**Background**

Contractors and councils keep road embankments, dykes and pond edges that are too steep for ride-on mowers. People now cut them with brushcutters, which is slow and causes falls. We need a remote-controlled tracked slope mower whose operator stays off the slope. The buyers run the machines themselves and pay for every repair.

**Goals**

- Cut a 550 mm swath through grass and light scrub, at any height from 30 to 130 mm, set from the remote control.
- Work on 40 degree slopes: up, down and across.
- Travel at 3.5 km/h or more.
- Work six hours a day away from mains power; a stop of a few minutes to replenish is acceptable.
- Survive hitting a stump or stone without a major repair. Wearing pieces must change with ordinary spanners.
- Let a dead machine be towed off the slope.

**Constraints**

- Volume: 400 machines a year.
- Price to the buyer: at most 8,000 euros.
- Size: at most 1,100 mm long and 1,100 mm wide, for gates and trailers, and 600 mm high at every setting, for guard rails.
- Mass: at most 180 kg, so that two people can winch it up a ramp.
- Electrics on board run at 24 V, to suit the depots' chargers and spares.
- The nose takes a push of 1,200 N against an obstacle, anywhere across its width.
- The cutter stands still within 5 s of a stop command. Loss of the radio signal stops everything.
- Ventilation openings keep fingertips out, to ISO 13857.
- It works in rain, dust and wet clippings, and is hosed down afterwards.

The designer's answer:

**What 40 degrees asks for**

My aim is 140 kg, but the groups add up to about 160: frame, cover and box 34, tracks 15, wheels and sprockets 22, gearmotors 16, engine and generator 19, deck and cutter 24, lift 10, batteries 14, electrics 6. I size for 160 kg.

- Pull up the slope: 160 × 9.81 × sin 40° = 1,009 N, plus a tenth of the normal force as drag, 120 N.
- Torque per sprocket: 1,129 / 2 × 0.098 m = 55 N·m.
- Grip: tan 40° = 0.84 between track and turf.

**1. Petrol for the cutter, electricity for the tracks**

A battery machine that cuts at 3 kW for six hours needs 18 kWh. Carried all at once, that is 120 kg of cells at 150 Wh/kg, which breaks the mass limit. Swapped packs are lighter to carry, but 18 kWh at, say, 300 euros/kWh still costs 5,400 of the 8,000 euros. So a 4.5 kW petrol engine turns the cutter and, by a V-belt, a 1.5 kW generator. Two 12 V batteries in series make the 24 V supply and cover peaks.

**2. The deck between the tracks, with the engine on it**

A deck ahead of the tracks loses: 570 mm of deck and 758 mm of track make 1,328 mm. An engine fixed on the frame loses too: rails at 330 mm and 293 mm of engine make 623 mm. So the engine stands on the deck, drives the blade directly, and rises with it. Two side plates, 660 mm over their outer faces, leave room for the deck and carry the tracks outside them.

**3. Keeping the nose down**

The estimated centre of mass lies 46 mm behind the middle rollers and 242 mm high with the deck raised. The machine rears about the rear idlers, 283 mm back: atan(237 / 242) = 44°. Batteries in the rear box would move the centre back by 14 × 525 / 160 = 46 mm, and it would rear at 38°. They therefore stand on the deck beside the cylinder. The box is 2 mm aluminium, to keep the overhang light. A tilt switch stops the engine at 42°.

**4. Track drives that hold and can be freed**

An 800 W motor at 3,000 rpm gives 2.55 N·m. A worm box that locks itself needs no brake, but is under 50% efficient: even geared down 32:1 for 3.5 km/h it leaves at most 41 N·m, less than the 55 needed, and it can't be towed. Three helical stages give 60 N·m rated and 105 peak, but don't lock themselves. Each motor therefore has a 3 N·m spring brake: 78 N·m at the sprocket, against 49 from gravity. A latching hand release frees it for towing.

The sprockets sit high, at 267 mm, which keeps gearboxes and seals out of the mud. At peak torque and 900 N of track tension the strands pull a sprocket with 2.1 kN. That bends the 25 mm shaft at its shoulder with 2.1 kN × 30 mm = 63 N·m, or 41 MPa. The last gear pushes with another 2.6 kN. The inner of the two 30 × 55 × 13 bearings then takes up to 2.1 × 48.5 / 38 + 2.6 × 60.5 / 38 = 6.8 kN; with a 13 kN rating that is about 1,000 h of constant peak torque, before the helical gear's thrust. Its life in use is to be tested.

Downhill, the motors return power. Above 28.4 V a chopper feeds a 0.82 ohm resistor, which draws up to 28.4² / 0.82 = 984 W. It is rated at 800 W, and the tracks return an estimated 750 W at most. It hangs in open air under the box.

**5. Wheels and tension**

Ductile-iron idlers and rollers run between the tracks' guide horns on sealed 6004 bearings. Each idler's fork slides in a folded beam, is set by an M10 rod, and is then clamped by its M16 axle bolt. Inside each side plate a 40 × 20 × 2 sill takes the overhung track's twist to the rear member.

**6. One lift for the whole deck**

Four levers with equal 227 mm arms keep the deck level. A torque tube joins the front pair; tie rods work the rear pair. Four separate lifting screws would need electronic matching. The lift carries 57 kg. The worst pose is the lowest cut, nose down on 40°: each of the two actuators needs 57 × 9.81 × 226 / 87.5 / 2 = 720 N, against 1,000 rated. Their lead screws lock themselves.

The actuator pushes 50 mm beside the front lever, which twists it with 50 N·m. So this lever is 12 mm S355; the shear in its 26 mm arm is about 53 MPa. Beside the tie rod's hole I estimate 160 MPa, still to be tested, against a yield of 355.

**7. A cutter that fails cheaply**

A flail rotor has many hammers and two bearings to replace. One bar blade has neither. Two class 4.6 M5 bolts drive it and shear at 2 × 14.2 mm² × 240 MPa × 32 mm = 218 N·m. Friction under the blade's washer raises that to an estimated 300, about half of what bends the crankshaft. Slots on the 203.2 mm circle of SAE J609 take engines of several makes. A 10 mm bar round the skirt lies lower than the cutter's bolts and meets the ground first. Seven hinged flaps close the front.

**How 400 a year are made**

Press tools at, say, 40,000 euros would add 100 euros to each machine in the first year. The price rules them out.

- Frame, deck and belt guard: S235 sheet, laser-cut and folded; frame and deck are welded and powder-coated.
- Sills and deck ribs: one rectangular tube, sawn.
- Idlers, rollers and sprockets: sand-cast ductile iron, machined only at hubs and bores. They need 2° of draft.
- Front and rear levers: laser-cut S355. Blade: 42CrMo4, laser-cut, folded, hardened and ground.
- Shafts, studs and pins: C45 bar.
- Bought: engine, generator, gearmotors, actuators, tracks, batteries, motor controller, bearings and fasteners.

**Leads that follow a moving deck**

Battery, generator and engine leads leave the deck in two loops to glands in the box. They are 390 mm long; the lowest cut needs 330. Actuator leads run along the rails. The stop button and both hand releases' switches are in series; opening any of them cuts the brake coils and stops drives and engine by wiring alone.

**Assembly and service**

1. Weld and coat the frame, deck, forks, levers and box; bolt bumper and box to the frame.
2. Fit wheels and forks, then gearmotors and sprockets.
3. Hang the levers in the frame.
4. Complete the deck on a bench, raise it from below and pin it.
5. Fit actuators and batteries; fit out the box and lay the harness.
6. Fit cover and lid, work the tracks on, and tension them.

The blade comes off with three bolts, from below; a second spanner holds the nuts of the two shear bolts. The box's lid opens to the fuses and plugs inside.

**Check against the brief**

- 550 mm cut: met only at the drawn size. The tips sweep 2 × 275 = 550 mm, 7 mm clear of the skirt; a millimetre less at each end would miss by 2 mm, so the blade must be made longer by its tolerance and wear. Cutting light scrub is to be tested.
- Cutting height: met, 20 to 150 mm.
- 40° slopes: missed. Static balance holds, at 44° nose up, 54° nose down and 59° across with the deck raised. Setting off gently uphill cuts the first to an estimated 42°, and a 20 mm bump under the front idlers uses up the rest; at peak torque, on turf that grips, the nose lifts without a bump: it can tip over backwards. The rear idlers must move back, on longer tracks; how far is to be worked out for peak torque, with the larger resistor and its cage aboard. The model below has neither the longer tracks nor the larger resistor and cage yet, and mustn't be released without them. Grip, skid turns, the engine's lubrication at 40° and the motors' heat on long climbs are to be tested: these take 55 of the 60 N·m rated, before the longer tracks' mass.
- Speed: missed on long descents, once the resistor's heat switch opens; until then it is 11 teeth × 56 mm × 115 rpm = 4.25 km/h. A full-speed 40° climb takes 1.3 kW at the tracks; after losses the batteries must help, and the blade has under 3 kW.
- Six hours away from mains: to be tested; petrol is refilled on site.
- Size: met as drawn, 954 × 958 mm over bolt heads and switch knob, and 532 mm high with the deck raised. That leaves 146 mm of length; whether the longer tracks keep within it is to be worked out.
- Mass: to be weighed with the longer tracks, larger resistor and cage; without them it is an estimated 160 kg, 20 over my own aim.
- 24 V: met for supply, drives and charging; the control board makes 5 V for the receiver.
- Nose push: to be tested. The bar sees 93 MPa at its outer bolt holes with the load at its tip; the front member and welds are unproven.
- Cutter stop: to be tested; 3 s estimated.
- Lost signal: the board drops drives, lift and engine; to be tested.
- Towing: to be tested. The hand releases free both tracks. Freed on a slope it runs away, and a strap round the bumper would hold only the nose. So each side plate has a 16 mm eye at both ends, and a rope with two hooks goes in before the brakes are released. On 700 mm legs each eye takes 1,129 / 2 / cos 28° = 639 N; sideways, that bends the rear ones with 300 N × 22 mm = 6.6 N·m, or about 50 MPa. The rear eyes must move back with the idlers, as longer tracks would leave a hook only 10 mm beside them; their bending is then to be worked out again.
- Stump strike: the shear bolts limit the torque; to be tested.
- Spanner repairs: met for blade, belt, flaps, tracks, sprockets and complete wheels; missed for the lift's bushes, which are pressed into torque tube, lever hubs and deck lugs. Their seats must be redesigned so that spanners are enough. Missed too for the bar round the skirt and the deck's slotted rear lugs, which wear but are welded on: they must be bolted instead. One M20 lock nut holds each sprocket, as a castle nut's split pin would need pliers. Wheel bearings need a press, so spare wheels come with bearings fitted.
- ISO 13857: missed at the resistor's carrier, whose vents are 8 mm wide with the hot resistor 9 mm behind them. A cage with 4 mm slots must enclose the resistor, whose carrier is also open below; its size is to be worked out with the larger resistor's. Whether clippings clog it, or smoulder in it, is to be tested. The box's fan grilles have 4 mm slots; the bought engine's grille is to be checked.
- Rain, dust and wet clippings: to be tested. Hosing: missed, as the box's fan grilles let a jet in to the electrics. They need hoods, which aren't in the model yet and are then to be tested.
- 400 a year: to be tested in production. The made pieces need casting patterns and a curling tool for the flaps, but no stamping dies.
- Price: not costed; parts and labour must be added up against the 8,000 euros before release. Laser-cut sheet, shared tube and bought drives serve it.

One more trade-off: after an estimated 450 m of steep descent the resistor's heat switch opens, and travel drops to 1 km/h. That misses the 3.5 km/h; a larger resistor must be worked out, with the cage's effect on its cooling.

design.py (build123d, millimetres) builds the pieces and their assembly, and ends with product, the parts list, where each made piece names the folder of its shop programs. Its other words: bodies: what moves as one, the first standing still; joins: how the copies of a body hold; joints: a tree, each at 0 in the pose drawn; loops: pins that close a linkage; couples: gears, screws, belts and cables; rolls: how it runs on the floor; cables: drawn only; order: each copy with the way it comes from, and how far; show: about six seconds of the product at work; along: threaded on before the wire is fixed; yearly: how many are made in a year; spec: the ratings, loads, sizes and flows of such a product; drives: what moves each axis; tools: tool points with their payload. Part 1 of 4:

FILE: design.py
"""Remote-controlled tracked slope mower, 550 mm cut. The nose points to -x, the left side is -y."""

from functools import cache
from math import acos, atan2, cos, degrees, dist, hypot, radians, sin, tan

from build123d import *


EDGE, SLIP = 0.4, 0.02  # chamfer on turned edges; play of a keyed hub on a bought shaft
SIDES = (-1, 1)  # left, right
ENDS = (-1, 1)  # front, rear
PLATE, SHEET, DECK_T = 4, 2, 3  # frame, box and deck; a bend's inside radius is one thickness, unless another is given

# Frame
SIDE_Y = 330  # outer face of a side plate
INNER_Y = SIDE_Y - PLATE
NOSE_X, TAIL_X, RAIL_Z, RAIL_W = -380, 360, 330, 42
NOSE_Z, THROAT_X, THROAT_Z, ARM_Z, THROAT_R = 257, -100, 222, 163, 32
RAIL_NOTCH = (138, 342, 22)  # from, to and flange left beside the gearbox
BEAM_W, BEAM_Z, BEAM_LOW, BEAM_TOP_X = 136, 134, 65, 296
SHIM, SHIM_D = 2, 34  # inside the beam's leg; the forks slide with this play, which shims of 1 to 3 take up before the axles are tightened
FORK_W = BEAM_W - PLATE - SHIM
BEAM_Y = SIDE_Y + FORK_W / 2  # middle of forks and axles
BAR_H, BAR_W, BAR_WALL = 40, 20, 2  # one rectangular tube for the sills and the deck's ribs
SILL_X, SILL_Z = (-240, TAIL_X - PLATE), 133  # inside each side plate: takes the track's twist to the rear member
SILL_LOW, SILL_TOP = SILL_Z - BAR_H / 2, SILL_Z + BAR_H / 2
EYES, EYE_D = [(NOSE_X + 18, NOSE_Z - 14), (TAIL_X + 22, SILL_Z)], 16  # for towing, in an ear at each end of a side plate
POST_X = 80  # from sill to rail: takes the sprocket's pull past the gusset's tip
PAD, PAD_HOLE = (80, 60), 26  # doubles the side plate under a rear lever's stud, whose bolt head sinks clear of the track
CLIP_HOLE, RAIL_CLIPS = 6.5, [(x, 22) for x in (50, 122)]  # for the actuator's lead
SLOT_X, SLOT_W, AXLE_HOLE = (236, 311), 19, 17.5
GUSSET_X, GUSSET_H, GUSSET_L, REAR_GUSSET_X = 92, 94, 120, 288
FRONT_Z, FRONT_FLANGE = (262, 322), 30  # front member
REAR_TOP, REAR_FLANGE, SHELF, SHELF_Y = 290, 20, 22, 205  # rear member; beyond its shelf a leg reaches down to each sill
BUMPER_Z, BUMPER_H, BUMPER_D, BUMPER_WALL = 298, 50, 30, 2
BUMPER_Y, BUMPER_END, BUMPER_BEND = 385, 85, 20
BUMPER_BOLTS, BUMPER_HOLES = (-280, -230, 230, 280), (9, 14.5)  # the rear holes pass a sleeve
SLEEVE = (14, 8.5)  # spacer tube for M8

# Running gear
TRACK_Y, TRACK_W, LINKS = 400, 120, 32
BAND, TREAD, CORD, HORN = 18, 8, 10, 24  # thickness, lug height, depth of the cords, horn height
IDLER_X, IDLER_D, ROLLER_D, RIM_W = 283, 140, 114, 28
CORE_RIB, CORE_RIB_W = 2, 18  # each core stands proud of the inner face, from its horns to the band's edges
TOOTH_W, POCKET_W, HORN_GAP = 12, 15, RIM_W + 3  # the wheels roll on the ledges between the teeth's pockets and the horns
IDLER_Z, ROLLER_Z = BAND + TREAD + IDLER_D / 2, BAND + TREAD + ROLLER_D / 2
DRIVE_X, DRIVE_Z = 178, 267
TEETH, SPROCKET_R, TOOTH_R, SPOKE_W, WINDOW_R = 11, 88, 102, 35, 74
SPROCKET_HUB_D, SPROCKET_HUB = 50, (-30, 20)
DRAFT = 2
BEARING_D, BEARING_BORE, BEARING_W, BEARING_GAP = 42, 20, 12, 12  # 6004-2RS
STACK = 2 * BEARING_W + BEARING_GAP
SEAT_Z = BEAM_Y - TRACK_Y + STACK / 2  # floor of the bearing seat, from the middle of the rim
HUB_D, HUB, HUB_BORE, SEAT_D = 56, (-28, 21), 35, BEARING_D - 0.02
CLIP_D, CLIP_W = 44.5, 1.85  # groove for circlip DIN 472 42
SPACER_D, SPACER_BORE = 25, 16.5
JOURNAL_D, JOURNAL_L, RING_BORE = BEARING_BORE - 0.02, BEARING_W + 5, 20.5  # each outer spacer carries a bearing, and half of the spacer between them
RING_D = 28  # the spacer between the bearings bears the axle bolt's whole clamp
RING_EDGE = (RING_D - SPACER_D) / 2  # chamfered down to the inner rings, clear of the seals
FORK_H, FORK_L, FORK_NOSE, FORK_T = 58, 123, 18, 8  # but for its tab
GUIDE_W, GUIDE_PLAY, TAB_HOLE = 100, 0.5, 11  # the fork's shoulders slide under the beam's top, and the rod lies free in the tab
ROLLER_SPACER = (FORK_W - STACK) / 2
IDLER_SPACER = ROLLER_SPACER - PLATE
ROD_Z, ROD_X, ROD_L, TAB_W = 148, 78, 120, 22
AXLE_L, AXLE_THREAD = 170, 44  # M16, ISO 4014, class 8.8, tightened to 120 N m

# Track drives
MOTOR_X, MOTOR_Z, MOTOR_Y = 282, 351, 250
MOTOR_L, BRAKE_L = 120, 35
BRAKE_LEADS = (26, 10, -6)  # phases, Hall sensors and brake leave the brake's end, so far above its axis
RELEASE_Z, RELEASE_T, RELEASE_RING, RELEASE_R, RELEASE_UP, RELEASE_TURN = 9, 3, 40, 85, 35, 30  # the brake's hand release: a cam ring with a lever
SPIGOT_HOLE = 80
GEARBOX_BOLTS = [(76 * i, 25 * k) for i in ENDS for k in ENDS]
SHAFT_D, KEY_W, KEYWAY = 25, 8, 15.8  # seat and key to DIN 6885, on gearbox and engine alike
STAGES = ((49, 14), (47, 17), (43, 16))  # teeth of wheel and pinion, from the output up
GEAR_XZ = ((0, 0), (22, 50), (63, 67), (MOTOR_X - DRIVE_X, MOTOR_Z - DRIVE_Z))  # the four shafts, from the output
CASE_SCREWS, CASE_FACE = ((44, 35), (34, 110), (44, 140), (44, 305)), 21  # radius and angle about the motor, and the depth of the face that they bear on
CASE_RIBS = (0, 70, 175, 240, 305)  # round the boss of the motor's bearing
GEAR_FACES = ((26, 44), (50, 60), (62, 71))  # each stage, inboard of the mounting face

# Lift
PIVOT_X, PIVOT_Z = (-294, -15), 284
LEVER_T, LEVER_Y, LEVER_UP, LEVER_W = 8, 261, 93, 26  # thickness, outer face, angle and width of the upright arm
FRONT_LEVER_T = 12  # the actuator pushes 50 beside it: 160 MPa at the tie rod's hole under 1000 N
LEVER_IN = (LEVER_Y - FRONT_LEVER_T, LEVER_Y - LEVER_T)  # inner faces of the front and rear levers
LEVER_ROOT_R, REAR_TOP_R = 24, 15  # round the pivot, and round the swivel
PUSH_R, TIE_R = 94, 55
ARM_R, ARM_ANGLE, ARM_END = 227, -18.5, 13  # the arm that carries the deck, for cuts from 20 to 150
PUSHER_STROKE = 60
PUSHER_CLOSED = PUSHER_STROKE + 105  # from pin to pin, as such actuators are built
TUBE_D, TUBE_WALL, TUBE_Y, LEVER_HUB_L = 30, 4, 282.5, 72
PIVOT_D, BUSH_D, BUSH_L, BUSH_FLANGE = 20, 23, 20, 1.5  # flanged wrapped bush ISO 3547
BUSH_SEAT, BUSH_FIT, LEAD_IN = 25, 0.05, 0.5  # a wrapped bush is this much larger than its reamed seat
PIN_PLAY = 0.4  # of a pin in a laser-cut, coated hole
PIVOT_TAP, PIVOT_DRILL, STUD_L, STUD_HEAD, HEX_BAR = 26, 32, LEVER_HUB_L + 4, 6, 25
STUD_D = PIVOT_D - 0.05  # a running fit in the pressed bushes
SHAFT_Y, PIVOT_HOLE = TUBE_Y + BUSH_FLANGE + 0.5, 12.5  # two bolts clamp side plates, spacers and shaft into one cross tie
PIVOT_SPACER, PIVOT_SPACER_D = INNER_Y - SHAFT_Y, 25
TIE_Y, TIE_D, TIE_BEND, TIE_LEG, TIE_TAIL, TIE_THREADS = 277, 10, 15, 43, 43, (16, 80)
SWIVEL_HEX, SWIVEL_HEAD, SWIVEL_D, SWIVEL_PIN, SWIVEL_L = 22, 24.5, 14, 9, 26
SWIVEL_EYE, SWIVEL_BORE, SWIVEL_RELIEF = TIE_Y - LEVER_Y - 0.5, TIE_D + 0.2, (7.8, 3)
PUSHER_Y, TAIL_PIN, TAIL_W = 305, (-92, 365), 22
CLEVIS_R, CLEVIS_W, CLEVIS_T, CLEVIS_Y = 69, 28, 5, 320.5
CLEVIS_SPACER, CLEVIS_SPACER_D, CLEVIS_BOLT_L = PUSHER_Y - 10.5 - LEVER_Y, 18, 90
LUG_T, LUG_R, LUG_Y = 8, 16, [y - 1 for y in LEVER_IN]
PIN_BORE, PIN_BUSH = 16, 18  # wrapped bush ISO 3547 in the front lugs
PIN_D, PIN_L, PIN_HEX, PIN_HEAD = PIN_BORE - 0.05, LUG_T + 2, 22, 6  # deck pin, bolted fast to its lever
LUG_SLOT = 8  # in the rear lugs, so that the tie rods level the deck

# Deck and cutter
CRANK_X, DECK_Z, DECK_R, SKIRT_LOW = 42, 193, 285, 96
DECK_NOSE, LIP, LIP_ANGLE = -346, 22, 45
APRON, APRON_ANGLE = 28, 110  # folded down from the lip: stops the flaps from swinging out
SKID_D, SKID_X = 10, -350  # round bar along the skirt's edge, lower than any bolt of the cutter
SKID_R = DECK_R + SKID_D / 2
RIB_X, RIB_Y = (-150, 126), LUG_Y[1] - LUG_T  # one rib under the deck and one on it, each from lug to lug
RING_Y, RING_NOSE_Y, PILOT_HOLE = 115, 70, 50.5
ENGINE_PCD, ENGINE_FEET, ENGINE_SLOT = 203.2, (0, 125, 235), 30  # the 8 inch bolt circle of SAE J609; its feet are unevenly spaced, and slots of so many degrees take each maker's
ENGINE_Z = DECK_Z + PLATE
FLAP_AT, FLAP_ROD_D, FLAPS, FLAP_PITCH, FLAP_W, FLAP_L, FLAP_CURL, FLAP_HANG = (-337, 179), 12, 7, 80, 77.6, 80, 300, 10
FLAP_TAP, FLAP_DRILL, FLAP_CURL_R = 18, 23, FLAP_ROD_D / 2 + 0.5
FLAP_SWING = [-17.5, 92]  # out to the deck's apron and in to its top
GEN_X, GEN_SHAFT, GEN_KEY, GEN_KEYWAY, GEN_H, GEN_GLAND = 202, 17, 5, 10.8, 85, 35  # generator behind the crank
GEN_SLOT = 20  # to fit and tension the belt
GEN_FOOT, GEN_BOLT = (76, 176, 14), (20, 76)  # its bolts are reached from above, and screw into two bars beside the belt guard
GEN_BOLTS, NUT_BAR = [(GEN_BOLT[0] * i, GEN_BOLT[1] * k) for i in ENDS for k in SIDES], (64, 20, 8)
PULLEY_Z, PULLEY_W, PULLEY_D, GEN_PULLEY_D = 163, 20, 104, 67
GROOVE_W, GROOVE_DEPTH, GROOVE_ANGLE = 9.7, 11, 38  # section SPZ, ISO 4183
GEN_GROOVE_ANGLE = 34  # section SPZ up to a datum diameter of 80, ISO 4183
GUARD_X, GUARD_Y, GUARD_H, GUARD_FLANGE = (-110, 250), 62, 40, 24
GUARD_BOLTS = [(x, 40 * k) for x in (GUARD_X[0] - 14, GUARD_X[1] + 14) for k in SIDES]
BLADE_Z, BLADE_R, BLADE_W = 108, 275, 50
# Two M5 bolts of class 4.6 shear at 220 N m, or 300 with the friction under the blade's washer: half of what bends the crank, and 180 MPa in the hub's keyway
BLADE_BOLT, SHEAR_HOLE, SHEAR_BOLT_L = 32, 5.3, 16
CRANK_KEY_L = 63  # through pulley and hub
EDGE_X, EDGE_Y, EDGE_LAND, EDGE_ANGLE = 130, 34, 0.4, 25
WING_X, WING_ROOT, WING_L, WING_ANGLE, WING_BEND = (168, 266), 38, 22, 30, 10
CHANNEL = (130, 72, 18)
BLADE_HUB_D, BLADE_HUB_SPIGOT, BLADE_HUB_L = 45, 38, PULLEY_Z - BLADE_Z - PLATE
CRANK_END = 80
BLADE_WASHER = (44, 10.5, 4)  # wide enough to clamp blade and channel against the hub's shoulder
LOOM_D, LOOM_CLIPS = 19, ((GEN_X, -172, 90), (GEN_X, 180, 90))  # place and turn: the two loops to the box
LOOP_X, LOOP_Y, LOOP_RISE = 322, 262, 14  # each loop's outer rear corner, and how far it has risen there

# Batteries, on the deck beside the cylinder, where they keep the nose down to 44 degrees
BATTERY, BATTERY_X, BATTERY_Y, BATTERY_POST = (77, 181, 170), -95, 188, (26, 74)
BATTERY_POSTS = [(BATTERY_POST[0], s * BATTERY_POST[1]) for s in SIDES]
MAT, MAT_SQUEEZE = 3, 0.5
BATTERY_Z = DECK_Z + SHEET + MAT - MAT_SQUEEZE
BATTERY_TOP = BATTERY_Z + BATTERY[2]
CLAMP_W, CLAMP_LIP, CLAMP_LIP_W, CLAMP_ROD, CLAMP_ROD_L = 25, 16, 60, BATTERY[1] / 2 + 3.5, 200
TRAY_L, TRAY_LIP, SHIELD_H, SHIELD_GAP = 208, 20, 172, 6  # the tray's bright inner wall keeps the engine's heat off
POST_H, POST_TAP = 8, 11  # M5 insert terminals
LINK_X, CONDUIT_D, CONDUIT_BORE, LINK_BEND = -210, 13, 10, 26  # the link between the front poles crosses the deck in a conduit
SADDLE_YS, SADDLE_W, SADDLE_T, SADDLE_REACH = (-165, -55, 55, 165), 12, 1.2, 16
LINK_FUSE, LINK_STRAP = (14, 24, 48), 2  # the fuse's case hangs before the left battery, on a strap from its plus pole
DECK_UNITS = {  # each with its place from the crank, and its screws
    "Fuse holder": ((18, 210), [(-34, 0), (34, 0)]),
    "Starter solenoid": ((53, 170), [(-28, 0), (28, 0)]),
}

# Rear box and cover
BOX_LOW, BOX_TOP, BOX_REAR, BOX_KNEE, BOX_BROW = 203, 423, 507, 332, 346
BOX_RIDGE, BOX_SLOPE, BOX_FLANGE, BOX_SEAM = 404, 30, 24, 282
FOAM, GASKET, LID_SPACER = 3, 2, (10, 5.3)  # the lid's tape, free and as the spacers let it be squeezed
BOX_Y = SIDE_Y - SHEET
BOX_EAVE = BOX_TOP - (BOX_REAR - BOX_RIDGE) * tan(radians(BOX_SLOPE))
BOX_LEAN = atan2(TAIL_X - BOX_BROW, BOX_TOP - BOX_KNEE)
LID_Z = BOX_TOP + GASKET + SHEET
BOX_BOLTS = [(285 * s, z) for s in SIDES for z in (226, 264)]
LID_SCREWS, COVER_SCREWS = (-300, -100, 100, 300), (-290, -100, 100, 290)
FAN_AT, FAN_HOLES, FAN_D = (394, 350), 50, 25  # 60 mm fan, with 4.3 mm holes
FILTER_T = 3  # the right fan draws in through a filter, and the left one blows out
DRAIN_D, DRAINS = 6, [(x, 312 * s) for x in (TAIL_X + 18, BOX_REAR - 18) for s in SIDES]  # in the floor's corners
COVER_Z, COVER_KNEE, COVER_NOSE, COVER_SKIRT, COVER_SKIRT_END = 425, 178, (-28, 368), 18, 286
COVER_MITRE = 2  # the skirts close to this gap as the knee is folded
COVER_BAY, COVER_FOOT, FOOT_Y = (228, 238), 30, (292, 322)  # opening round the engine
FOOT_BOLT = (COVER_NOSE[0] - 16, sum(FOOT_Y) / 2)
BEACON_AT = (274, -272)
BEACON_PCD, BEACON_STUD_L = 70, 12  # three M6 studs moulded into its base
LAMP_SEAT = 22
LENS_BEAD = [(44, 0), (44, 2), (44.7, 2), (44.7, 4), (44, 6)]  # the lens snaps over this bead on the beacon's base
STOP_AT, AERIAL_AT, LID_LEAD_AT = (386, 0), (386, -240), (386, -195)
PANEL_HOLE = 22.3  # 22 mm panel devices, IEC 60947-5-1
ISOLATOR_AT, SOCKET_AT, METER_AT = (-290, 319), (290, 262), (290, 319)  # y, z
GLAND_HOLE, GLAND_Y, HIGH_GLAND_DROP, LOW_GLAND_Z = 25.3, 36, 48, 312  # M25 glands in the front wall
THICK, THIN, PAIR = (0, -3, 10), (0, 5.5, 5), ((0, -4.2, 10), (0, 5.3, 8))  # holes in their inserts: place and diameter
TRIO = ((0, -3.5, 10), (-3.2, 5, 5), (3.2, 5, 5))  # a motor's phases, and its Hall and brake leads
LEAD_HOLE, LEAD_Y = 12.3, 285  # for the actuators' leads

# The brake resistor hangs in the open air under the box, in a carrier that stands 12 clear of the floor
RESISTOR, RESISTOR_AT, RESISTOR_TAB = (60, 500, 30), (403, 55), 15
RESISTOR_HOLES = [(18 * e, (RESISTOR[1] - RESISTOR_TAB) / 2 * s) for s in SIDES for e in ENDS]
RESISTOR_LEADS, RESISTOR_LEAD_Y = (-21, 0, 21), -228  # its thermal switch and its two ends, each through a grommet in the floor
CARRIER_W, CARRIER_L, CARRIER_Z, CARRIER_EAR = 84, RESISTOR[1] + 10, (156, BOX_LOW - 12), 305
CARRIER_BOLTS = [(y * s, 170) for s in SIDES for y in (255, 290)]
VENTS, VENT, VENT_PITCH, VENT_Z = 10, (36, 8), 48, 175  # in the carrier's rear lip

# Inside the box
PANEL, PANEL_T, PANEL_Z = (500, 136), 6, 281
PANEL_X = BOX_REAR - SHEET - PANEL_T
PANEL_SCREWS = [(242 * s, 60 * k) for s in SIDES for k in ENDS]
BOARD, BOARD_T, BOARD_LIFT = (140, 90), 1.6, 7
BOARD_HOLES = [(65 * i, 40 * k) for i in (-1, 0, 1) for k in ENDS]
SOCKETS = {  # keyed sockets on the board, each with its place
    **{name: (u, 37) for name, u in (("right fan", -53), ("receiver", -41), ("left fan", -29), ("beacon", -15), ("stop button", 11), ("tilt switch", 24), ("contactor", 37), ("controller", 52))},
    **{name: (u, -36) for name, u in (("right actuator", -55), ("left actuator", -18), ("engine", 14), ("supply", 50))},
    "voltmeter": (-61, 22), "right brake": (-42, 23), "left brake": (-20, 23), "thermal switch": (63, -22),
}
PLUGS = {"Phase plug": (33, 20), "Signal plug": (15, 10)}  # on the motor controller: from its middle, and width
PLUG_V, PLUG_TOP = 50, 30
FOOT_T = 2.5
# Each unit on the panel: its place (to the left, up) and its screws
UNITS = {
    "Motor controller": ((0, -14), [(68 * i, 38 * k) for i in ENDS for k in ENDS]),
    "Regulator": ((160, -36), [(-48, 0), (48, 0)]),
    "Contactor": ((120, 30), [(-30, 0), (30, 0)]),
    "Fuse block": ((198, 55), [(-31, 0), (31, 0)]),
    "Tilt switch": ((-115, 48), [(-28, 0), (28, 0)]),
    "Receiver": ((-195, 48), [(-28, 0), (28, 0)]),
}
FLOOR_UNITS = {  # each with its place on the box's floor, and its screws
    "Brake chopper": ((403, -135), [(0, -48), (0, 48)]),
    "Battery shunt": ((430, -14), [(0, -42), (0, 42)]),
}
BOARD_AT = (-160, -18)
# Units with terminals on their face: the case's height, and each terminal's place and diameter
TERMINALS = {
    "Contactor": (28, {"in": (12, 10, 8), "out": (-12, 10, 8), "coil": (0, -12, 5)}),
    "Fuse holder": (20, {"in": (-15, 0, 8), "out": (15, 0, 8)}),
    "Fuse block": (20, {"control in": (-18, 0, 4), "control out": (-6, 0, 4), "charge out": (6, 0, 4), "charge in": (18, 0, 4)}),
    "Starter solenoid": (28, {"in": (11, 5, 7), "out": (-11, 5, 7), "coil": (0, -9, 4)}),
    "Receiver": (12, {"aerial": (0, 7, 4), "plus": (5, -8, 2), "earth": (0, -8, 2), "pulses": (-5, -8, 2)}),
    "Tilt switch": (18, {"lead": (0, -6, 5)}),
    "Regulator": (14, {"in": (-32, 31, 10), "sense": (-15, 31, 4), "earth": (0, 31, 7), "plus": (16, 31, 7)}),
    "Brake chopper": (26, {"plus": (-4, 28, 6), "earth": (14, 28, 6), "out": (-4, -28, 5), "back": (14, -28, 5)}),
    "Battery shunt": (18, {"battery": (0, -22, 8), "load": (0, 22, 8), "sense": (8, 0, 4)}),
    "Motor controller": (24, {"plus": (52, PLUG_V, 8), "earth": (-52, PLUG_V, 8)}),
}
STUD_H = 6

# Standard parts: across flats, bolt head, nut, lock nut, washer (bore, outside, thickness), pitch
METRIC = {
    4: (7, 2.8, 3.2, 5, (4.3, 9, 0.8), 0.7),
    5: (8, 3.5, 4.7, 6.2, (5.3, 10, 1), 0.8),
    6: (10, 4, 5.2, 7, (6.4, 12, 1.6), 1),
    8: (13, 5.3, 6.8, 9.2, (8.4, 16, 1.6), 1.25),
    10: (16, 6.4, 8.4, 11.4, (10.5, 20, 2), 1.5),
    12: (18, 7.5, 10.8, 14.4, (13, 24, 2.5), 1.75),
    16: (24, 10, 14.8, 19.6, (17, 30, 3), 2),
    20: (30, 12.5, 18, 24, (21, 37, 3), 2.5),
}
TAP_DRILL = {3: 2.5, 4: 3.3, 5: 4.2, 6: 5, 8: 6.8, 10: 8.5, 12: 10.2}
CLINCH = {5: (6.4, 8.7, 2), 6: (8.7, 11, 4)}  # hole, body, height
CASE_SCREW_L = 10  # the M5 screws that come with gearmotors and engine
WASHER = {d: row[4][2] for d, row in METRIC.items()}
NUT = {d: row[2] for d, row in METRIC.items()}
LOW = (Align.CENTER, Align.CENTER, Align.MIN)
HIGH = (Align.CENTER, Align.CENTER, Align.MAX)


def polar(r, angle, centre=(0, 0)):
    return centre[0] + r * cos(radians(angle)), centre[1] + r * sin(radians(angle))


def pusher_length(turn=0):
    """From pin to pin of an actuator, with the levers turned so far up."""
    return dist(TAIL_PIN, polar(PUSH_R, LEVER_UP + turn, (PIVOT_X[0], PIVOT_Z)))


def lever_turn(length):
    """How far the levers are turned up when an actuator measures this from pin to pin."""
    x, z = TAIL_PIN[0] - PIVOT_X[0], TAIL_PIN[1] - PIVOT_Z
    return degrees(atan2(z, x) + acos((x * x + z * z + PUSH_R**2 - length**2) / (2 * PUSH_R * hypot(x, z)))) - LEVER_UP


PUSH_PIN = polar(PUSH_R, LEVER_UP, (PIVOT_X[0], PIVOT_Z))
TIE_PINS = [polar(TIE_R, LEVER_UP, (x, PIVOT_Z)) for x in PIVOT_X]
DECK_PINS = [polar(ARM_R, ARM_ANGLE, (x, PIVOT_Z)) for x in PIVOT_X]
PUSHER_ENDS = (PUSHER_CLOSED, PUSHER_CLOSED + PUSHER_STROKE)
STROKE = [round(length - pusher_length(), 1) for length in PUSHER_ENDS]
LIFT_RANGE = [round(lever_turn(length), 1) for length in PUSHER_ENDS]
TIE_L = PIVOT_X[1] - PIVOT_X[0] + TIE_TAIL
ENGINE_BOLTS = [polar(ENGINE_PCD / 2, a) for a in ENGINE_FEET]
BEACON_STUDS = [polar(BEACON_PCD / 2, a) for a in (0, 120, 240)]
TRACK_WHEELS = ((DRIVE_X, DRIVE_Z, SPROCKET_R), (-IDLER_X, IDLER_Z, IDLER_D / 2), (IDLER_X, IDLER_Z, IDLER_D / 2))


def at(point, axis=(0, 0, 1), x=None):
    """A place whose z points along axis."""
    return Location(Plane(origin=point, z_dir=axis, x_dir=x or ((0, 1, 0) if abs(axis[0]) > 0.4 else (1, 0, 0))))


def across(xz, y, way=-1):
    """A place in the side view whose z points along y (way 1) or against it, with its own y up."""
    return at((xz[0], y, xz[1]), (0, way, 0), (-way, 0, 0))


def side_view(y=0):
    """A sketch plane in x and z; it extrudes to the left."""
    return Plane.XZ.offset(-y)


def folded(points, t, r=None):
    """Section of a folded sheet: one face runs through the points, and the metal lies to their left."""
    r, face = r or t, [Vector(*p) for p in points]
    ways = [(b - a).normalized() for a, b in zip(face, face[1:])]
    lefts = [Vector(-w.Y, w.X) for w in ways]
    back = [p + (a + b) * (t / (1 + a.dot(b))) for p, a, b in zip(face, lefts[:1] + lefts, lefts + lefts[-1:])]
    with BuildSketch() as section:
        Polygon(*[(p.X, p.Y) for p in face + back[::-1]], align=None)
        for k in range(1, len(face) - 1):
            radii = (r + t, r) if ways[k - 1].cross(ways[k]).Z > 0 else (r, r + t)
            for corner, radius in zip((face[k], back[k]), radii):
                fillet(section.vertices().sort_by_distance(corner)[0], radius)
    return section.sketch


def outline(*corners):
    """A polygon; a corner with a third number is rounded by that radius."""
    points = [c[:2] for c in corners]
    clockwise = sum(a[0] * b[1] - a[1] * b[0] for a, b in zip(points, points[1:] + points[:1])) < 0
    with BuildSketch() as shape:
        Polygon(*(points[::-1] if clockwise else points), align=None)
        for corner in corners:
            if len(corner) == 3:
                fillet(shape.vertices().sort_by_distance(Vector(*corner[:2]))[0], corner[2])
    return shape.sketch


def leaving(circles):
    """The angle on each circle (x, y, r; anticlockwise) at which a band round them all leaves it."""
    return [degrees(atan2(b[1] - a[1], b[0] - a[0]) - acos((a[2] - b[2]) / dist(a[:2], b[:2]))) for a, b in zip(circles, circles[1:] + circles[:1])]


def wrap(*circles, grow=0):
    """The face inside a band round the circles."""
    circles = [(x, y, r + grow) for x, y, r in circles]
    angles = leaving(circles)
    with BuildSketch() as shape:
        with BuildLine():
            for k, (x, y, r) in enumerate(circles):
                ahead = circles[(k + 1) % len(circles)]
                CenterArc((x, y), r, angles[k - 1], (angles[k] - angles[k - 1]) % 360)
                Line(polar(r, angles[k], (x, y)), polar(ahead[2], angles[k], ahead))
        make_face()
    return shape.sketch


def track_stations(count):
    """Even steps along the track's cords from the top of the sprocket: a point of the inner face, and the angle of its normal."""
    angles, runs = leaving(TRACK_WHEELS), []
    for k, wheel in enumerate(TRACK_WHEELS):
        ahead = TRACK_WHEELS[(k + 1) % 3]
        runs.append((radians((angles[k] - angles[k - 1]) % 360) * (wheel[2] + CORD), wheel, angles[k - 1], True))
        runs.append((dist(polar(wheel[2], angles[k], wheel), polar(ahead[2], angles[k], ahead)), wheel, angles[k], False))
    loop, start = sum(run[0] for run in runs), radians((90 - angles[-1]) % 360) * (SPROCKET_R + CORD)
    for step in range(count):
        s = (start + step * loop / count) % loop
        for length, wheel, angle, curved in runs:
            if s <= length:
                angle += degrees(s / (wheel[2] + CORD)) if curved else 0
                yield polar(0 if curved else s, angle + 90, polar(wheel[2], angle, wheel)), angle
                break
            s -= length


def hexagon(flats, z0, z1, both=True):
    """A hexagon with its corners chamfered at the top, or at both ends."""
    r, drop = flats / 2, flats / 8 * tan(radians(30))
    with BuildPart() as part:
        with BuildSketch(Plane.XY.offset(z0)):
            RegularPolygon(r, 6, major_radius=False)
        extrude(amount=z1 - z0)
        foot = [(r, z0), (r * 1.25, z0 + drop)] if both else [(r * 1.25, z0)]
        revolve(Plane.XZ * outline((0, z0), *foot, (r * 1.25, z1 - drop), (r, z1), (0, z1)), Axis.Z, mode=Mode.INTERSECT)
    return part.part


def turned(*corners):
    """A solid of revolution about z through corners (radius, z)."""
    with BuildPart() as part:
        revolve(Plane.XZ * outline(*corners), Axis.Z)
    return part.part


def tapped(d, depth, drilled):
    """A tapped blind hole that goes down from z = 0, with the drill's point."""
    core = TAP_DRILL[d] / 2
    return turned((0, 0), (d / 2, 0), (d / 2, -depth), (core, -depth), (core, -drilled), (0, -drilled - 0.6 * core))


def sleeve(d, bore, length, edge=EDGE):
    with BuildPart() as part:
        Cylinder(d / 2, length, align=LOW)
        if edge:
            chamfer(part.edges().filter_by(GeomType.CIRCLE), edge)
        Hole(bore / 2)
    return part.part


def keyway(width, to, z0, z1):
    return Pos(0, -width / 2, z0) * Solid.make_box(to, width, z1 - z0)


def on_wall(y, drop):
    """A place on the outside of the box's leaning front wall, so far down from its top; z points forward."""
    return at((BOX_BROW + drop * sin(BOX_LEAN), y, BOX_TOP - drop * cos(BOX_LEAN)), (-cos(BOX_LEAN), 0, -sin(BOX_LEAN)))


def on_panel(u, v, out=0):
    return at((PANEL_X - out, -u, PANEL_Z + v), (-1, 0, 0), (0, -1, 0))


def on_floor(name):
    return Pos(*FLOOR_UNITS[name][0], BOX_LOW + SHEET)


EAVE_SCREW = polar(14, 180 - BOX_SLOPE, (BOX_REAR, BOX_EAVE))
LID_SEATS = [at((BOX_BROW + 14, y, BOX_TOP)) for y in LID_SCREWS] + [at((EAVE_SCREW[0], y, EAVE_SCREW[1]), (sin(radians(BOX_SLOPE)), 0, cos(radians(BOX_SLOPE)))) for y in LID_SCREWS]
COVER_SEATS = [on_wall(y, 15) for y in COVER_SCREWS]
GLAND_SEATS = [on_wall(s * GLAND_Y, HIGH_GLAND_DROP) for s in SIDES] + [at((TAIL_X, s * GLAND_Y, LOW_GLAND_Z), (-1, 0, 0), (0, -1, 0)) for s in SIDES]
LEAD_SEATS = [on_wall(s * LEAD_Y, HIGH_GLAND_DROP) for s in SIDES]
CLAMP_SEATS = [(BATTERY_X + e * CLAMP_ROD, s * BATTERY_Y) for s in SIDES for e in ENDS]
DECK_UNIT_SCREWS = [(x + dx, y + dy) for (x, y), screws in DECK_UNITS.values() for dx, dy in screws]
SADDLE_SCREWS = [(LINK_X - SADDLE_REACH - CRANK_X, y) for y in SADDLE_YS]
FLOOR_UNIT_SCREWS = [(x + dx, y + dy) for (x, y), screws in FLOOR_UNITS.values() for dx, dy in screws]
RESISTOR_SCREWS = [(RESISTOR_AT[0] + x, RESISTOR_AT[1] + y) for x, y in RESISTOR_HOLES]
FLOOR_LEAD_SEATS = [Pos(RESISTOR_AT[0] + x, RESISTOR_LEAD_Y, BOX_LOW) * Rot(180, 0, 0) for x in RESISTOR_LEADS]
POLE_Y, POLE_Z, POLE_TOP, LINK_Z = BATTERY_Y + BATTERY_POST[0], BATTERY_TOP + POST_H - 1, BATTERY_TOP + POST_H, DECK_Z + CONDUIT_D / 2
POLE_X = [BATTERY_X + e * BATTERY_POST[1] for e in ENDS]  # the front poles are linked; behind, earth is on the left and 24 V on the right
LINK_WAY = [(LINK_X, -POLE_Y, POLE_TOP + 2 * LINK_STRAP - LINK_FUSE[2]), (LINK_X, -POLE_Y, LINK_Z), (LINK_X, POLE_Y, LINK_Z), (LINK_X, POLE_Y, POLE_Z)]
REAR_SEATS = [at((BOX_REAR, y, z), (1, 0, 0)) for y, z in (ISOLATOR_AT, SOCKET_AT, METER_AT)]


# ---------------------------------------------------------------- frame


def axle_holes():
    with BuildSketch() as holes:
        with Locations([(e * sum(SLOT_X) / 2, IDLER_Z) for e in ENDS]):
            SlotCenterToCenter(SLOT_X[1] - SLOT_X[0], SLOT_W)
        with Locations((0, ROLLER_Z)):
            Circle(AXLE_HOLE / 2)
    return holes.sketch


def beam_face():
    with BuildSketch() as face:
        with Locations((0, IDLER_Z)):
            SlotOverall(2 * (SLOT_X[1] + 20), 2 * (IDLER_Z - BEAM_LOW))
    return face.sketch


@cache
def side_plate():
    with BuildPart() as part:
        with BuildSketch(side_view(RAIL_W)):
            add(outline((NOSE_X, RAIL_Z), (NOSE_X, NOSE_Z - 32, 16), (NOSE_X + 36, NOSE_Z - 32, 16), (NOSE_X + 56, NOSE_Z - 7, 12), (THROAT_X, THROAT_Z, 16), (THROAT_X, ARM_Z, THROAT_R), (-BEAM_TOP_X - 4, ARM_Z - 15, 10),
                        (-BEAM_TOP_X - 4, IDLER_Z), (SLOT_X[1] + 10, IDLER_Z), (TAIL_X + 40, SILL_Z - 17, 16), (TAIL_X + 40, SILL_Z + 17, 16), (TAIL_X, SILL_Z + 24, 8), (TAIL_X, RAIL_Z)))
            add(beam_face())
        extrude(amount=RAIL_W)
        extrude(Plane.YZ * folded([(RAIL_W, RAIL_Z), (0, RAIL_Z), (0, 0)], PLATE), amount=2 * TAIL_X, both=True, mode=Mode.INTERSECT)
        with BuildSketch(Plane.XY.offset(RAIL_Z)):
            add(outline((RAIL_NOTCH[0], RAIL_W + 1), (RAIL_NOTCH[0], RAIL_NOTCH[2], 5), (RAIL_NOTCH[1], RAIL_NOTCH[2], 5), (RAIL_NOTCH[1], RAIL_W + 1)))
            with Locations((FOOT_BOLT[0], SIDE_Y - FOOT_BOLT[1])):
                Circle(CLINCH[6][0] / 2)
            with Locations(RAIL_CLIPS):
                Circle(CLIP_HOLE / 2)
        extrude(amount=-PLATE, mode=Mode.SUBTRACT)
        with BuildSketch(side_view(PLATE)):
            add(axle_holes())
            with Locations(EYES):
                Circle(EYE_D / 2)
            with Locations((PIVOT_X[0], PIVOT_Z)):
                Circle(PIVOT_HOLE / 2)
            with Locations((PIVOT_X[1], PIVOT_Z)):
                Circle(PAD_HOLE / 2)
            with Locations((DRIVE_X, DRIVE_Z)):
                Circle(SPIGOT_HOLE / 2)
                with Locations(GEARBOX_BOLTS):
                    Circle(4.5)
        extrude(amount=PLATE, mode=Mode.SUBTRACT)
    return part.part


def make_side_plate_left():
    return side_plate()


def make_side_plate_right():
    with BuildPart() as part:
        add(mirror(side_plate(), Plane.XZ, mode=Mode.PRIVATE))
    return part.part


def make_roller_beam():
    """Top and outer leg; the side plate, at y = 0, is the inner leg."""
    wheel_y, tab_y = SIDE_Y - TRACK_Y, SIDE_Y - BEAM_Y
    with BuildPart() as part:
        extrude(Plane.YZ * folded([(0, BEAM_Z), (-BEAM_W, BEAM_Z), (-BEAM_W, IDLER_Z)], PLATE), amount=BEAM_TOP_X, both=True)
        with BuildSketch(side_view(PLATE - BEAM_W)):
            add(beam_face())
            with Locations((0, BEAM_Z - 2 * PLATE)):
                Rectangle(4 * IDLER_X, 20, align=(Align.CENTER, Align.MIN), mode=Mode.SUBTRACT)
        extrude(amount=PLATE)
        extrude(side_view(PLATE - BEAM_W) * axle_holes(), amount=PLATE, mode=Mode.SUBTRACT)
        with BuildSketch(Plane.XY.offset(BEAM_Z)):
            with Locations((0, wheel_y)):
                SlotOverall(110, RIM_W + 8)
            with Locations([(e * IDLER_X, wheel_y) for e in ENDS]):
                SlotOverall(230, RIM_W + 12)
            with Locations([(e * (IDLER_X - FORK_L), tab_y) for e in ENDS]):
                RectangleRounded(102, TAB_W + 2, 3)
        extrude(amount=-PLATE, mode=Mode.SUBTRACT)
    return part.part


def make_gusset():
    """Ties beam to side plate, and anchors a tension rod."""
    with BuildPart() as part:
        with BuildSketch():
            add(outline((5, 0), (GUSSET_L, 0), (GUSSET_L, 6), (84, 29, 12), (30, 33, 28), (9, GUSSET_H, 3), (0, GUSSET_H), (0, 5)))
            with Locations((BEAM_Y - SIDE_Y, ROD_Z - BEAM_Z)):
                Circle(5.25, mode=Mode.SUBTRACT)
        extrude(amount=PLATE / 2, both=True)
    return part.part


def make_rear_gusset():
    with BuildPart() as part:
        extrude(outline((5, 0), (44, 0), (44, 6), (18, 20, 20), (8, 70, 3), (0, 70), (0, 5)), amount=PLATE / 2, both=True)
    return part.part


def make_pivot_pad():
    with BuildPart() as part:
        with BuildSketch():
            RectangleRounded(*PAD, 12)
            Circle(PIVOT_HOLE / 2, mode=Mode.SUBTRACT)
        extrude(amount=LEVER_T)
    return part.part


def make_actuator_lug():
    """The pin is at the origin."""
    low = RAIL_Z - TAIL_PIN[1]
    with BuildPart() as part:
        with BuildSketch():
            add(outline((-11, low), (17, low), (9.8, 2), (-10, 0)))
            Circle(10)
            Circle((8 + PIN_PLAY) / 2, mode=Mode.SUBTRACT)
        extrude(amount=PLATE / 2, both=True)
    return part.part


def make_front_member():
    with BuildPart() as part:
        extrude(Plane.XZ * folded([(FRONT_FLANGE, FRONT_Z[1]), (0, FRONT_Z[1]), (0, FRONT_Z[0]), (FRONT_FLANGE, FRONT_Z[0])], PLATE), amount=INNER_Y, both=True)
        with BuildSketch(Plane.YZ):
            with Locations([(y, BUMPER_Z) for y in BUMPER_BOLTS]):
                Circle(4.5)
        extrude(amount=PLATE, mode=Mode.SUBTRACT)
    return part.part


def make_rear_member():
    """A Z section with a leg down to each sill: the box bolts to its web and stands on its shelf"""
    root = BOX_LOW + 2 * PLATE
    with BuildPart() as part:
        extrude(Plane.XZ * folded([(SHELF, BOX_LOW), (0, BOX_LOW), (0, REAR_TOP - 20)], PLATE), amount=SHELF_Y, both=True)
        extrude(Plane.XZ * folded([(0, root), (0, REAR_TOP), (-REAR_FLANGE, REAR_TOP)], PLATE), amount=INNER_Y, both=True)
        with BuildSketch(Plane.YZ):
            add(outline((SHELF_Y + 2 * PLATE, root), (SHELF_Y + 2 * PLATE, BOX_LOW - 12, 10), (INNER_Y - BAR_W - 10, SILL_LOW - 5, 10), (INNER_Y, SILL_LOW - 5), (INNER_Y, root)))
            mirror(about=Plane.YZ)
        extrude(amount=PLATE, dir=(-1, 0, 0))
        with BuildSketch(Plane.YZ):
            with Locations(BOX_BOLTS):
                Circle(4.5)
            with Locations(CARRIER_BOLTS):
                Circle(3.3)
        extrude(amount=-PLATE, mode=Mode.SUBTRACT)
    return part.part


def bar(length):
    """A length of the rectangular tube along z, its height along y."""
    with BuildPart() as part:
        with BuildSketch():
            RectangleRounded(BAR_W, BAR_H, 2 * BAR_WALL)
            RectangleRounded(BAR_W - 2 * BAR_WALL, BAR_H - 2 * BAR_WALL, BAR_WALL, mode=Mode.SUBTRACT)
        extrude(amount=length / 2, both=True)
    return part.part


def make_sill():
    """Its front end stays open, and drains it"""
    return bar(SILL_X[1] - SILL_X[0])


def make_post():
    """Stands on the sill; its corner clears the rail's bend"""
    high = RAIL_Z - PLATE - SILL_TOP
    with BuildPart() as part:
        extrude(outline((0, 0), (BAR_W, 0), (BAR_W, high), (5, high), (0, high - 5)), amount=PLATE / 2, both=True)
    return part.part


def bumper_tube(plan):
    """A length of the bumper's tube along y, its front face at x = 0, cut to this outline from above."""
    with BuildPart() as part:
        with BuildSketch(Plane.XZ):
            with Locations((BUMPER_D / 2, 0)):
                RectangleRounded(BUMPER_D, BUMPER_H, 2 * BUMPER_WALL)
                RectangleRounded(BUMPER_D - 2 * BUMPER_WALL, BUMPER_H - 2 * BUMPER_WALL, BUMPER_WALL, mode=Mode.SUBTRACT)
        extrude(amount=BUMPER_Y + 10, both=True)
        extrude(plan, amount=BUMPER_H, both=True, mode=Mode.INTERSECT)
    return part.part


def mitred(x):
    return x * tan(radians(BUMPER_BEND / 2))


def make_bumper_bar():
    with BuildPart() as part:
        add(bumper_tube(outline(*[(x, s * (BUMPER_Y - mitred(x))) for x, s in ((-5, -1), (35, -1), (35, 1), (-5, 1))])))
        for x, d in zip((0, BUMPER_D - BUMPER_WALL), BUMPER_HOLES):
            with BuildSketch(Plane.YZ.offset(x)):
                with Locations([(y, 0) for y in BUMPER_BOLTS]):
                    Circle(d / 2)
            extrude(amount=BUMPER_WALL, mode=Mode.SUBTRACT)
    return part.part


def make_bumper_sleeve():
    """Keeps the bolt from crushing the tube"""
    return sleeve(*SLEEVE, BUMPER_D - BUMPER_WALL)


def make_bumper_end():
    return bumper_tube(outline((-5, mitred(-5)), (35, mitred(35)), (35, BUMPER_END), (-5, BUMPER_END)))


# ---------------------------------------------------------------- running gear


def make_fork_cheek():
    """Two cheeks and a plate make the fork that slides inside the beam. The axle is at the origin."""
    back = FORK_T / 2 - FORK_L
    with BuildPart() as part:
        with BuildSketch():
            add(outline((back, -FORK_H / 2), (FORK_NOSE, -FORK_H / 2, FORK_NOSE), (FORK_NOSE, FORK_H / 2, FORK_NOSE), (back, FORK_H / 2)))
            Circle(AXLE_HOLE / 2, mode=Mode.SUBTRACT)
        extrude(amount=PLATE / 2, both=True)
    return part.part


def make_fork_plate():
    """Its tab rises through the beam's top, and takes the tension rod; its shoulders keep the rod's push from tilting the fork."""
    rod, shoulder = ROD_Z - IDLER_Z, BEAM_Z - PLATE - GUIDE_PLAY - IDLER_Z
    with BuildPart() as part:
        with BuildSketch():
            Rectangle(FORK_W, FORK_H)
            Rectangle(GUIDE_W, shoulder, align=(Align.CENTER, Align.MIN))
            add(outline((-TAB_W / 2, 0), (TAB_W / 2, 0), (TAB_W / 2, rod + 11, 5), (-TAB_W / 2, rod + 11, 5)))
            with Locations((0, rod)):
                Circle(TAB_HOLE / 2, mode=Mode.SUBTRACT)
        extrude(amount=FORK_T / 2, both=True)
    return part.part


def wheel_casting(d, stock=0):
    """A wheel with four windows, parted at z = 0; +z is outboard."""
    r, hub, half, web, lean = d / 2, HUB_D / 2, RIM_W / 2, 4, tan(radians(DRAFT))
    rim = r - 9
    with BuildPart() as part:
        add(turned((0, HUB[0] - stock), (hub, HUB[0] - stock), (hub + 1, -web, 3), (rim - 1, -web, 3), (rim, -half, 2), (r - half * lean, -half, 2), (r, 0),
                   (r - half * lean, half, 2), (rim, half, 2), (rim - 1, web, 3), (hub + 1, web, 3), (hub, HUB[1], 3), (0, HUB[1])))
        middle, width = (hub + rim) / 2, rim - hub - 9
        sweep = 90 - degrees((width + 14) / middle)
        for k in ENDS:
            with BuildSketch(Plane(origin=(0, 0, k * web), x_dir=(1, 0, 0), z_dir=(0, 0, -k))):
                for spoke in range(4):
                    SlotArc(Edge.make_circle(middle, start_angle=90 * spoke + 45 - sweep / 2, end_angle=90 * spoke + 45 + sweep / 2), width)
            extrude(amount=web, taper=2 * DRAFT, mode=Mode.SUBTRACT)
    return part.part


def wheel(d):
    seat, clip = SEAT_D / 2, SEAT_Z - STACK  # seat 42 M7 for two 6004
    with BuildPart() as part:
        add(wheel_casting(d))
        add(turned((0, HUB[0]), (seat + 1, HUB[0]), (seat, HUB[0] + 1), (seat, clip - CLIP_W), (CLIP_D / 2, clip - CLIP_W), (CLIP_D / 2, clip), (seat, clip),
                   (seat, SEAT_Z), (HUB_BORE / 2, SEAT_Z), (HUB_BORE / 2, HUB[1]), (0, HUB[1])), mode=Mode.SUBTRACT)
    return part.part


def make_idler():
    return wheel(IDLER_D)


def make_roller():
    return wheel(ROLLER_D)


def sprocket_casting(stock=0):
    """Parted at z = 0; +z is outboard, and one tooth points to +y."""
    plate, web, ring, hub = TOOTH_W / 2, 5.5, WINDOW_R + 9, SPROCKET_HUB_D / 2
    with BuildSketch() as toothed:
        Circle(SPROCKET_R)
        with PolarLocations(0, TEETH, start_angle=90):
            add(outline((SPROCKET_R - 4, -13), (TOOTH_R, -6, 4), (TOOTH_R, 6, 4), (SPROCKET_R - 4, 13)))
        fillet(toothed.vertices().filter_by(lambda v: abs(hypot(v.X, v.Y) - SPROCKET_R) < 0.01 and abs(v.Y) > 0.01), 4)
    with BuildSketch(Plane(origin=(0, 0, RIM_W / 2), x_dir=(1, 0, 0), z_dir=(0, 0, -1))) as windows:
        Circle(WINDOW_R)
        Rectangle(SPOKE_W, 2 * TOOTH_R, mode=Mode.SUBTRACT)
        Rectangle(2 * TOOTH_R, SPOKE_W, mode=Mode.SUBTRACT)
        fillet(windows.vertices(), 8)
    with BuildPart() as part:
        extrude(toothed.sketch, amount=plate, taper=DRAFT)
        add(turned((0, plate), (ring + 4, plate), (ring, RIM_W / 2), (0, RIM_W / 2)))
        add(turned((0, web), (WINDOW_R - 2, web, 3), (WINDOW_R + 2, RIM_W / 2), (0, RIM_W / 2)), mode=Mode.SUBTRACT)
        extrude(windows.sketch, amount=RIM_W / 2, taper=DRAFT, mode=Mode.SUBTRACT)
        mirror(about=Plane.XY)
        for k, end in zip(ENDS, SPROCKET_HUB):
            add(turned((0, k * web), (hub + 2.5, k * web), (hub + 1, k * (web + 1.5)), (hub, end + k * stock), (0, end + k * stock)))
    return part.part


def make_sprocket():
    bore, (z0, z1) = (SHAFT_D + SLIP) / 2, SPROCKET_HUB
    with BuildPart() as part:
        add(sprocket_casting())
        add(turned((0, z0), (bore + 1, z0), (bore, z0 + 1), (bore, z1), (0, z1)), mode=Mode.SUBTRACT)
        add(keyway(KEY_W, KEYWAY, z0, z1), mode=Mode.SUBTRACT)
    return part.part


def make_axle_shim():
    """A closed ring, captive on the slackened axle; grease sticks it in place while the axle goes in"""
    return sleeve(SHIM_D, SPACER_BORE, SHIM, 0)


def make_bearing_spacer():
    return sleeve(RING_D, RING_BORE, BEARING_GAP, RING_EDGE)


def wheel_spacer(length):
    """z = 0 bears on an inner ring. The journal keeps the wheel's stack in line while the axle goes in"""
    r, bore, journal = SPACER_D / 2, SPACER_BORE / 2, JOURNAL_D / 2
    return turned((bore, -JOURNAL_L), (journal - LEAD_IN, -JOURNAL_L), (journal, LEAD_IN - JOURNAL_L), (journal, 0), (r, 0), (r, length - LEAD_IN), (r - LEAD_IN, length),
                  (bore + LEAD_IN, length), (bore, length - LEAD_IN))


def make_idler_spacer():
    return wheel_spacer(IDLER_SPACER)


def make_roller_spacer():
    return wheel_spacer(ROLLER_SPACER)

def make_track():
    """Drawn in the side view, its width along z. Steel cores carry the horns; the sprocket's teeth enter between them."""
    places = [Location((*point, 0), angle) for point, angle in track_stations(2 * LINKS)]
    gap, rib = HORN_GAP / 2, CORE_RIB_W / 2
    with BuildPart() as core:
        for k in SIDES:
            with BuildSketch(Plane.YZ.offset(3)):
                with Locations((0, k * (gap + 11))):
                    Rectangle(23, 22)
            with BuildSketch(Plane.YZ.offset(-HORN)):
                with Locations((0, k * (gap + 6))):
                    Rectangle(10, 8)
            loft()
            extrude(Plane.XY.offset(k * (gap + 11)) * outline((1, -rib - 1), (1, rib + 1), (-CORE_RIB, rib), (-CORE_RIB, -rib)), amount=TRACK_W / 2 - gap - 12, dir=(0, 0, k))
            extrude(Plane.XY.offset(k * 17) * outline((BAND - 3, -16), (BAND + TREAD + 1, -8), (BAND + TREAD + 1, 8), (BAND - 3, 16)), amount=TRACK_W / 2 - 17, dir=(0, 0, k))
    with BuildPart() as block:
        for k in SIDES:
            extrude(Plane.XY.offset(k * 21) * outline((BAND - 3, -11), (BAND + TREAD + 1, -6), (BAND + TREAD + 1, 6), (BAND - 3, 11)), amount=20, dir=(0, 0, k))
    with BuildPart() as part:
        extrude(wrap(*TRACK_WHEELS, grow=BAND) - wrap(*TRACK_WHEELS), amount=TRACK_W / 2, both=True)
        with Locations(places[::2]):
            Box(2 * BAND + 6, 32, POCKET_W, mode=Mode.SUBTRACT)
            add(block.part)
        with Locations(places[1::2]):
            add(core.part)
        extrude(wrap(*TRACK_WHEELS, grow=BAND + TREAD), amount=TRACK_W, both=True, mode=Mode.INTERSECT)
    return part.part


# ---------------------------------------------------------------- gearmotors (bought; z = 0 is the mounting face, +z inboard)


def pitch_radii(stage):
    """Wheel and pinion of a stage, a little under their pitch circles: the teeth aren't drawn."""
    span, (wheel_teeth, pinion_teeth) = dist(GEAR_XZ[stage], GEAR_XZ[stage + 1]), STAGES[stage]
    return [span * n / (wheel_teeth + pinion_teeth) - 0.2 for n in (wheel_teeth, pinion_teeth)]


@cache
def gearbox():
    out, first, second, motor = GEAR_XZ
    depth = INNER_Y - MOTOR_Y
    with BuildPart() as part:
        with BuildSketch():
            RectangleRounded(176, 74, 12)
        extrude(amount=12)
        add(turned((0, -40), (31, -40), (33, -38), (33, -8), (SPIGOT_HOLE / 2 - 1.2, -8), (SPIGOT_HOLE / 2 - 0.2, -7), (SPIGOT_HOLE / 2 - 0.2, 0), (46, 0), (46, CASE_FACE), (0, CASE_FACE)))
        extrude(Plane.XY.offset(CASE_FACE) * wrap((*out, 48), (*motor, 52), (*first, 37)), amount=49 - CASE_FACE)
        extrude(Plane.XY.offset(49) * wrap((*first, 37), (*motor, 52)), amount=depth - 49)
        with Locations((*motor, CASE_FACE)):
            Cylinder(18, 2.5, align=HIGH)
            with Locations([Rot(0, 0, angle) * Pos(26, 0) for angle in CASE_RIBS]):
                Box(20, 3, 2, align=HIGH)
            with Locations([polar(*place) for place in CASE_SCREWS]):
                Cylinder(2.5, CASE_SCREW_L + 2, align=LOW, mode=Mode.SUBTRACT)
        extrude(Plane.XY.offset(25) * wrap((*out, 43), (*first, 16)), amount=20, mode=Mode.SUBTRACT)
        extrude(Plane.XY.offset(49) * wrap((*first, 33), (*motor, 33)), amount=23, mode=Mode.SUBTRACT)
        add(turned((0, -40), (23.5, -40), (23.5, -33), (16, -33), (16, -32), (27.5, -32), (27.5, -19), (24, -19), (24, 6), (27.5, 6), (27.5, 19), (24, 19), (24, 25), (0, 25)), mode=Mode.SUBTRACT)
        with Locations((*first, 23), (*second, 40)):
            Cylinder(6.03, depth - 25, align=LOW, mode=Mode.SUBTRACT)
        with Locations((*motor, 70)):
            Cylinder(12, 10, align=LOW, mode=Mode.SUBTRACT)
        with Locations(GEARBOX_BOLTS):
            Cylinder(4, 12, align=LOW, mode=Mode.SUBTRACT)
    return part.part


def make_gearbox_left():
    with BuildPart() as part:
        add(mirror(gearbox(), Plane.YZ, mode=Mode.PRIVATE))
    return part.part


def make_gearbox_right():
    return gearbox()


SHOULDER = INNER_Y - TRACK_Y - SPROCKET_HUB[0]
HUB_END = INNER_Y - TRACK_Y - SPROCKET_HUB[1]
SHAFT_END = HUB_END - WASHER[20] - METRIC[20][3] - 3  # two threads past the lock nut


def make_output_shaft():
    r, (z0, z1) = pitch_radii(0)[0], GEAR_FACES[0]
    with BuildPart() as part:
        add(turned((0, SHAFT_END), (9, SHAFT_END), (10, SHAFT_END + 1), (10, HUB_END + 1), (11.5, HUB_END + 1), (SHAFT_D / 2, HUB_END + 2), (SHAFT_D / 2, SHOULDER),
                   (14.97, SHOULDER), (14.97, z0), (r, z0), (r, z1), (0, z1)))
        with Locations((SHAFT_D / 2 - 4, 0, (SHOULDER + HUB_END) / 2)):
            Box(8, KEY_W, 40, align=(Align.MIN, Align.CENTER, Align.CENTER), mode=Mode.SUBTRACT)
    return part.part


def layshaft(stage, z0):
    """Carries the pinion of one stage and the wheel of the next."""
    with BuildPart() as part:
        with Locations((0, 0, z0)):
            Cylinder(6, INNER_Y - MOTOR_Y - 2 - z0, align=LOW)
        for r, (a, b) in ((pitch_radii(stage)[1], GEAR_FACES[stage]), (pitch_radii(stage + 1)[0], GEAR_FACES[stage + 1])):
            with Locations((0, 0, a)):
                Cylinder(r, b - a, align=LOW)
    return part.part


def make_slow_layshaft():
    return layshaft(0, 23.2)


def make_fast_layshaft():
    return layshaft(1, 40.2)


def make_gearbox_bearing():
    return sleeve(55, 30, 13, 0)


def make_gearbox_seal():
    return turned((23.5, 0), (23.5, 7), (21.5, 7), (21.5, 2), (17.5, 2), (17.5, 6), (14.5, 6), (14.5, 4), (15.5, 2), (15.5, 0))


def make_motor_housing():
    """z = 0 is its flange on the gearbox."""
    with BuildPart() as part:
        add(turned((0, 0), (62, 0, 2), (62, 12, 2), (48, 12), (48, MOTOR_L - 10), (52, MOTOR_L - 10), (52, MOTOR_L, 2), (0, MOTOR_L)))
        with BuildSketch(Plane.XY.offset(12)):
            with PolarLocations(49.5, 28):
                Rectangle(5, 3)
        extrude(amount=MOTOR_L - 22)
        add(turned((0, 0), (7.53, 0), (7.53, 12), (44, 12), (44, MOTOR_L - 10), (7.53, MOTOR_L - 10), (7.53, MOTOR_L), (0, MOTOR_L)), mode=Mode.SUBTRACT)
    return part.part


def make_motor_stator():
    return turned((27, 18), (40, 18, 4), (40, 28), (44, 28), (44, 88), (40, 88), (40, 98, 4), (27, 98), (25.5, 88), (25.5, 28))


def make_hall_board():
    with BuildPart() as part:
        add(sleeve(70, 24, 1.6, 0))
        with PolarLocations(21, 3):
            Box(3, 4, 5, align=HIGH)
    return part.part


def make_motor_rotor():
    """Pinion, magnet drum and brake disc on one shaft."""
    r, (z0, z1) = pitch_radii(2)[1], [z - INNER_Y + MOTOR_Y for z in GEAR_FACES[2]]
    return turned((0, z0), (r, z0), (r, z1), (7.5, z1), (7.5, 12.2), (11, 12.2), (11, 28), (25, 28), (25, 88), (11, 88), (11, MOTOR_L - 10.2), (7.5, MOTOR_L - 10.2),
                  (7.5, MOTOR_L + 1), (36, MOTOR_L + 1), (36, MOTOR_L + 7), (0, MOTOR_L + 7))


def make_motor_brake():
    """Spring-applied; the motor's three cables leave through its end."""
    with BuildPart() as part:
        add(turned((38, 0), (45, 0), (45, RELEASE_Z), (RELEASE_RING, RELEASE_Z), (RELEASE_RING, RELEASE_Z + RELEASE_T), (45, RELEASE_Z + RELEASE_T),
                   (45, BRAKE_L - 5, 3), (0, BRAKE_L - 5), (0, 7.3), (38, 7.3)))
        with Locations([(0, y, BRAKE_L - 5) for y in BRAKE_LEADS]):
            Cylinder(7, 5, align=LOW)
    return part.part


def hand_lever(seat_r, reach):
    """A flat lever along y that turns on a seat at the origin; its grip points to -z."""
    with BuildPart() as part:
        with BuildSketch(Plane.XY.offset(0.05)):
            Circle(seat_r + 5)
            SlotCenterPoint((0, reach / 2), (0, reach), 14)
            Circle(seat_r + 0.05, mode=Mode.SUBTRACT)
        extrude(amount=RELEASE_T - 0.1)
        with Locations((0, reach)):
            add(turned((0, 1), (4, 1), (6.5, -25, 3), (0, -25)))
    return part.part


def make_brake_release():
    """Pushed down into its detent, it frees the track for towing, and its switch opens the stop chain"""
    return hand_lever(RELEASE_RING, RELEASE_R)


# ---------------------------------------------------------------- lift

ARM_HOLE = (polar(ARM_R, ARM_ANGLE), 10 + PIN_PLAY)  # for the deck pin's bolt
FRONT_LEVER_HOLES = [(polar(TIE_R, LEVER_UP), TIE_D + PIN_PLAY), (polar(PUSH_R, LEVER_UP), 8 + PIN_PLAY)]


def lever(t, top, top_r, holes):
    """A bell crank in the side view: an upright arm, and an arm back to the deck."""
    with BuildPart() as part:
        with BuildSketch() as face:
            add(wrap((0, 0, LEVER_ROOT_R), (*ARM_HOLE[0], ARM_END)))
            add(wrap((0, 0, top_r), (*polar(top, LEVER_UP), top_r)))
            fillet(face.vertices().sort_by_distance(Vector(top_r, 18))[0], 10)
            for centre, d in (((0, 0), TUBE_D + 0.3), ARM_HOLE, *holes):
                with Locations(centre):
                    Circle(d / 2, mode=Mode.SUBTRACT)
        extrude(amount=t / 2, both=True)
    return part.part


def make_front_lever():
    return lever(FRONT_LEVER_T, PUSH_R, LEVER_W / 2, FRONT_LEVER_HOLES)


def make_rear_lever():
    return lever(LEVER_T, TIE_R, REAR_TOP_R, [(polar(TIE_R, LEVER_UP), SWIVEL_D + PIN_PLAY)])
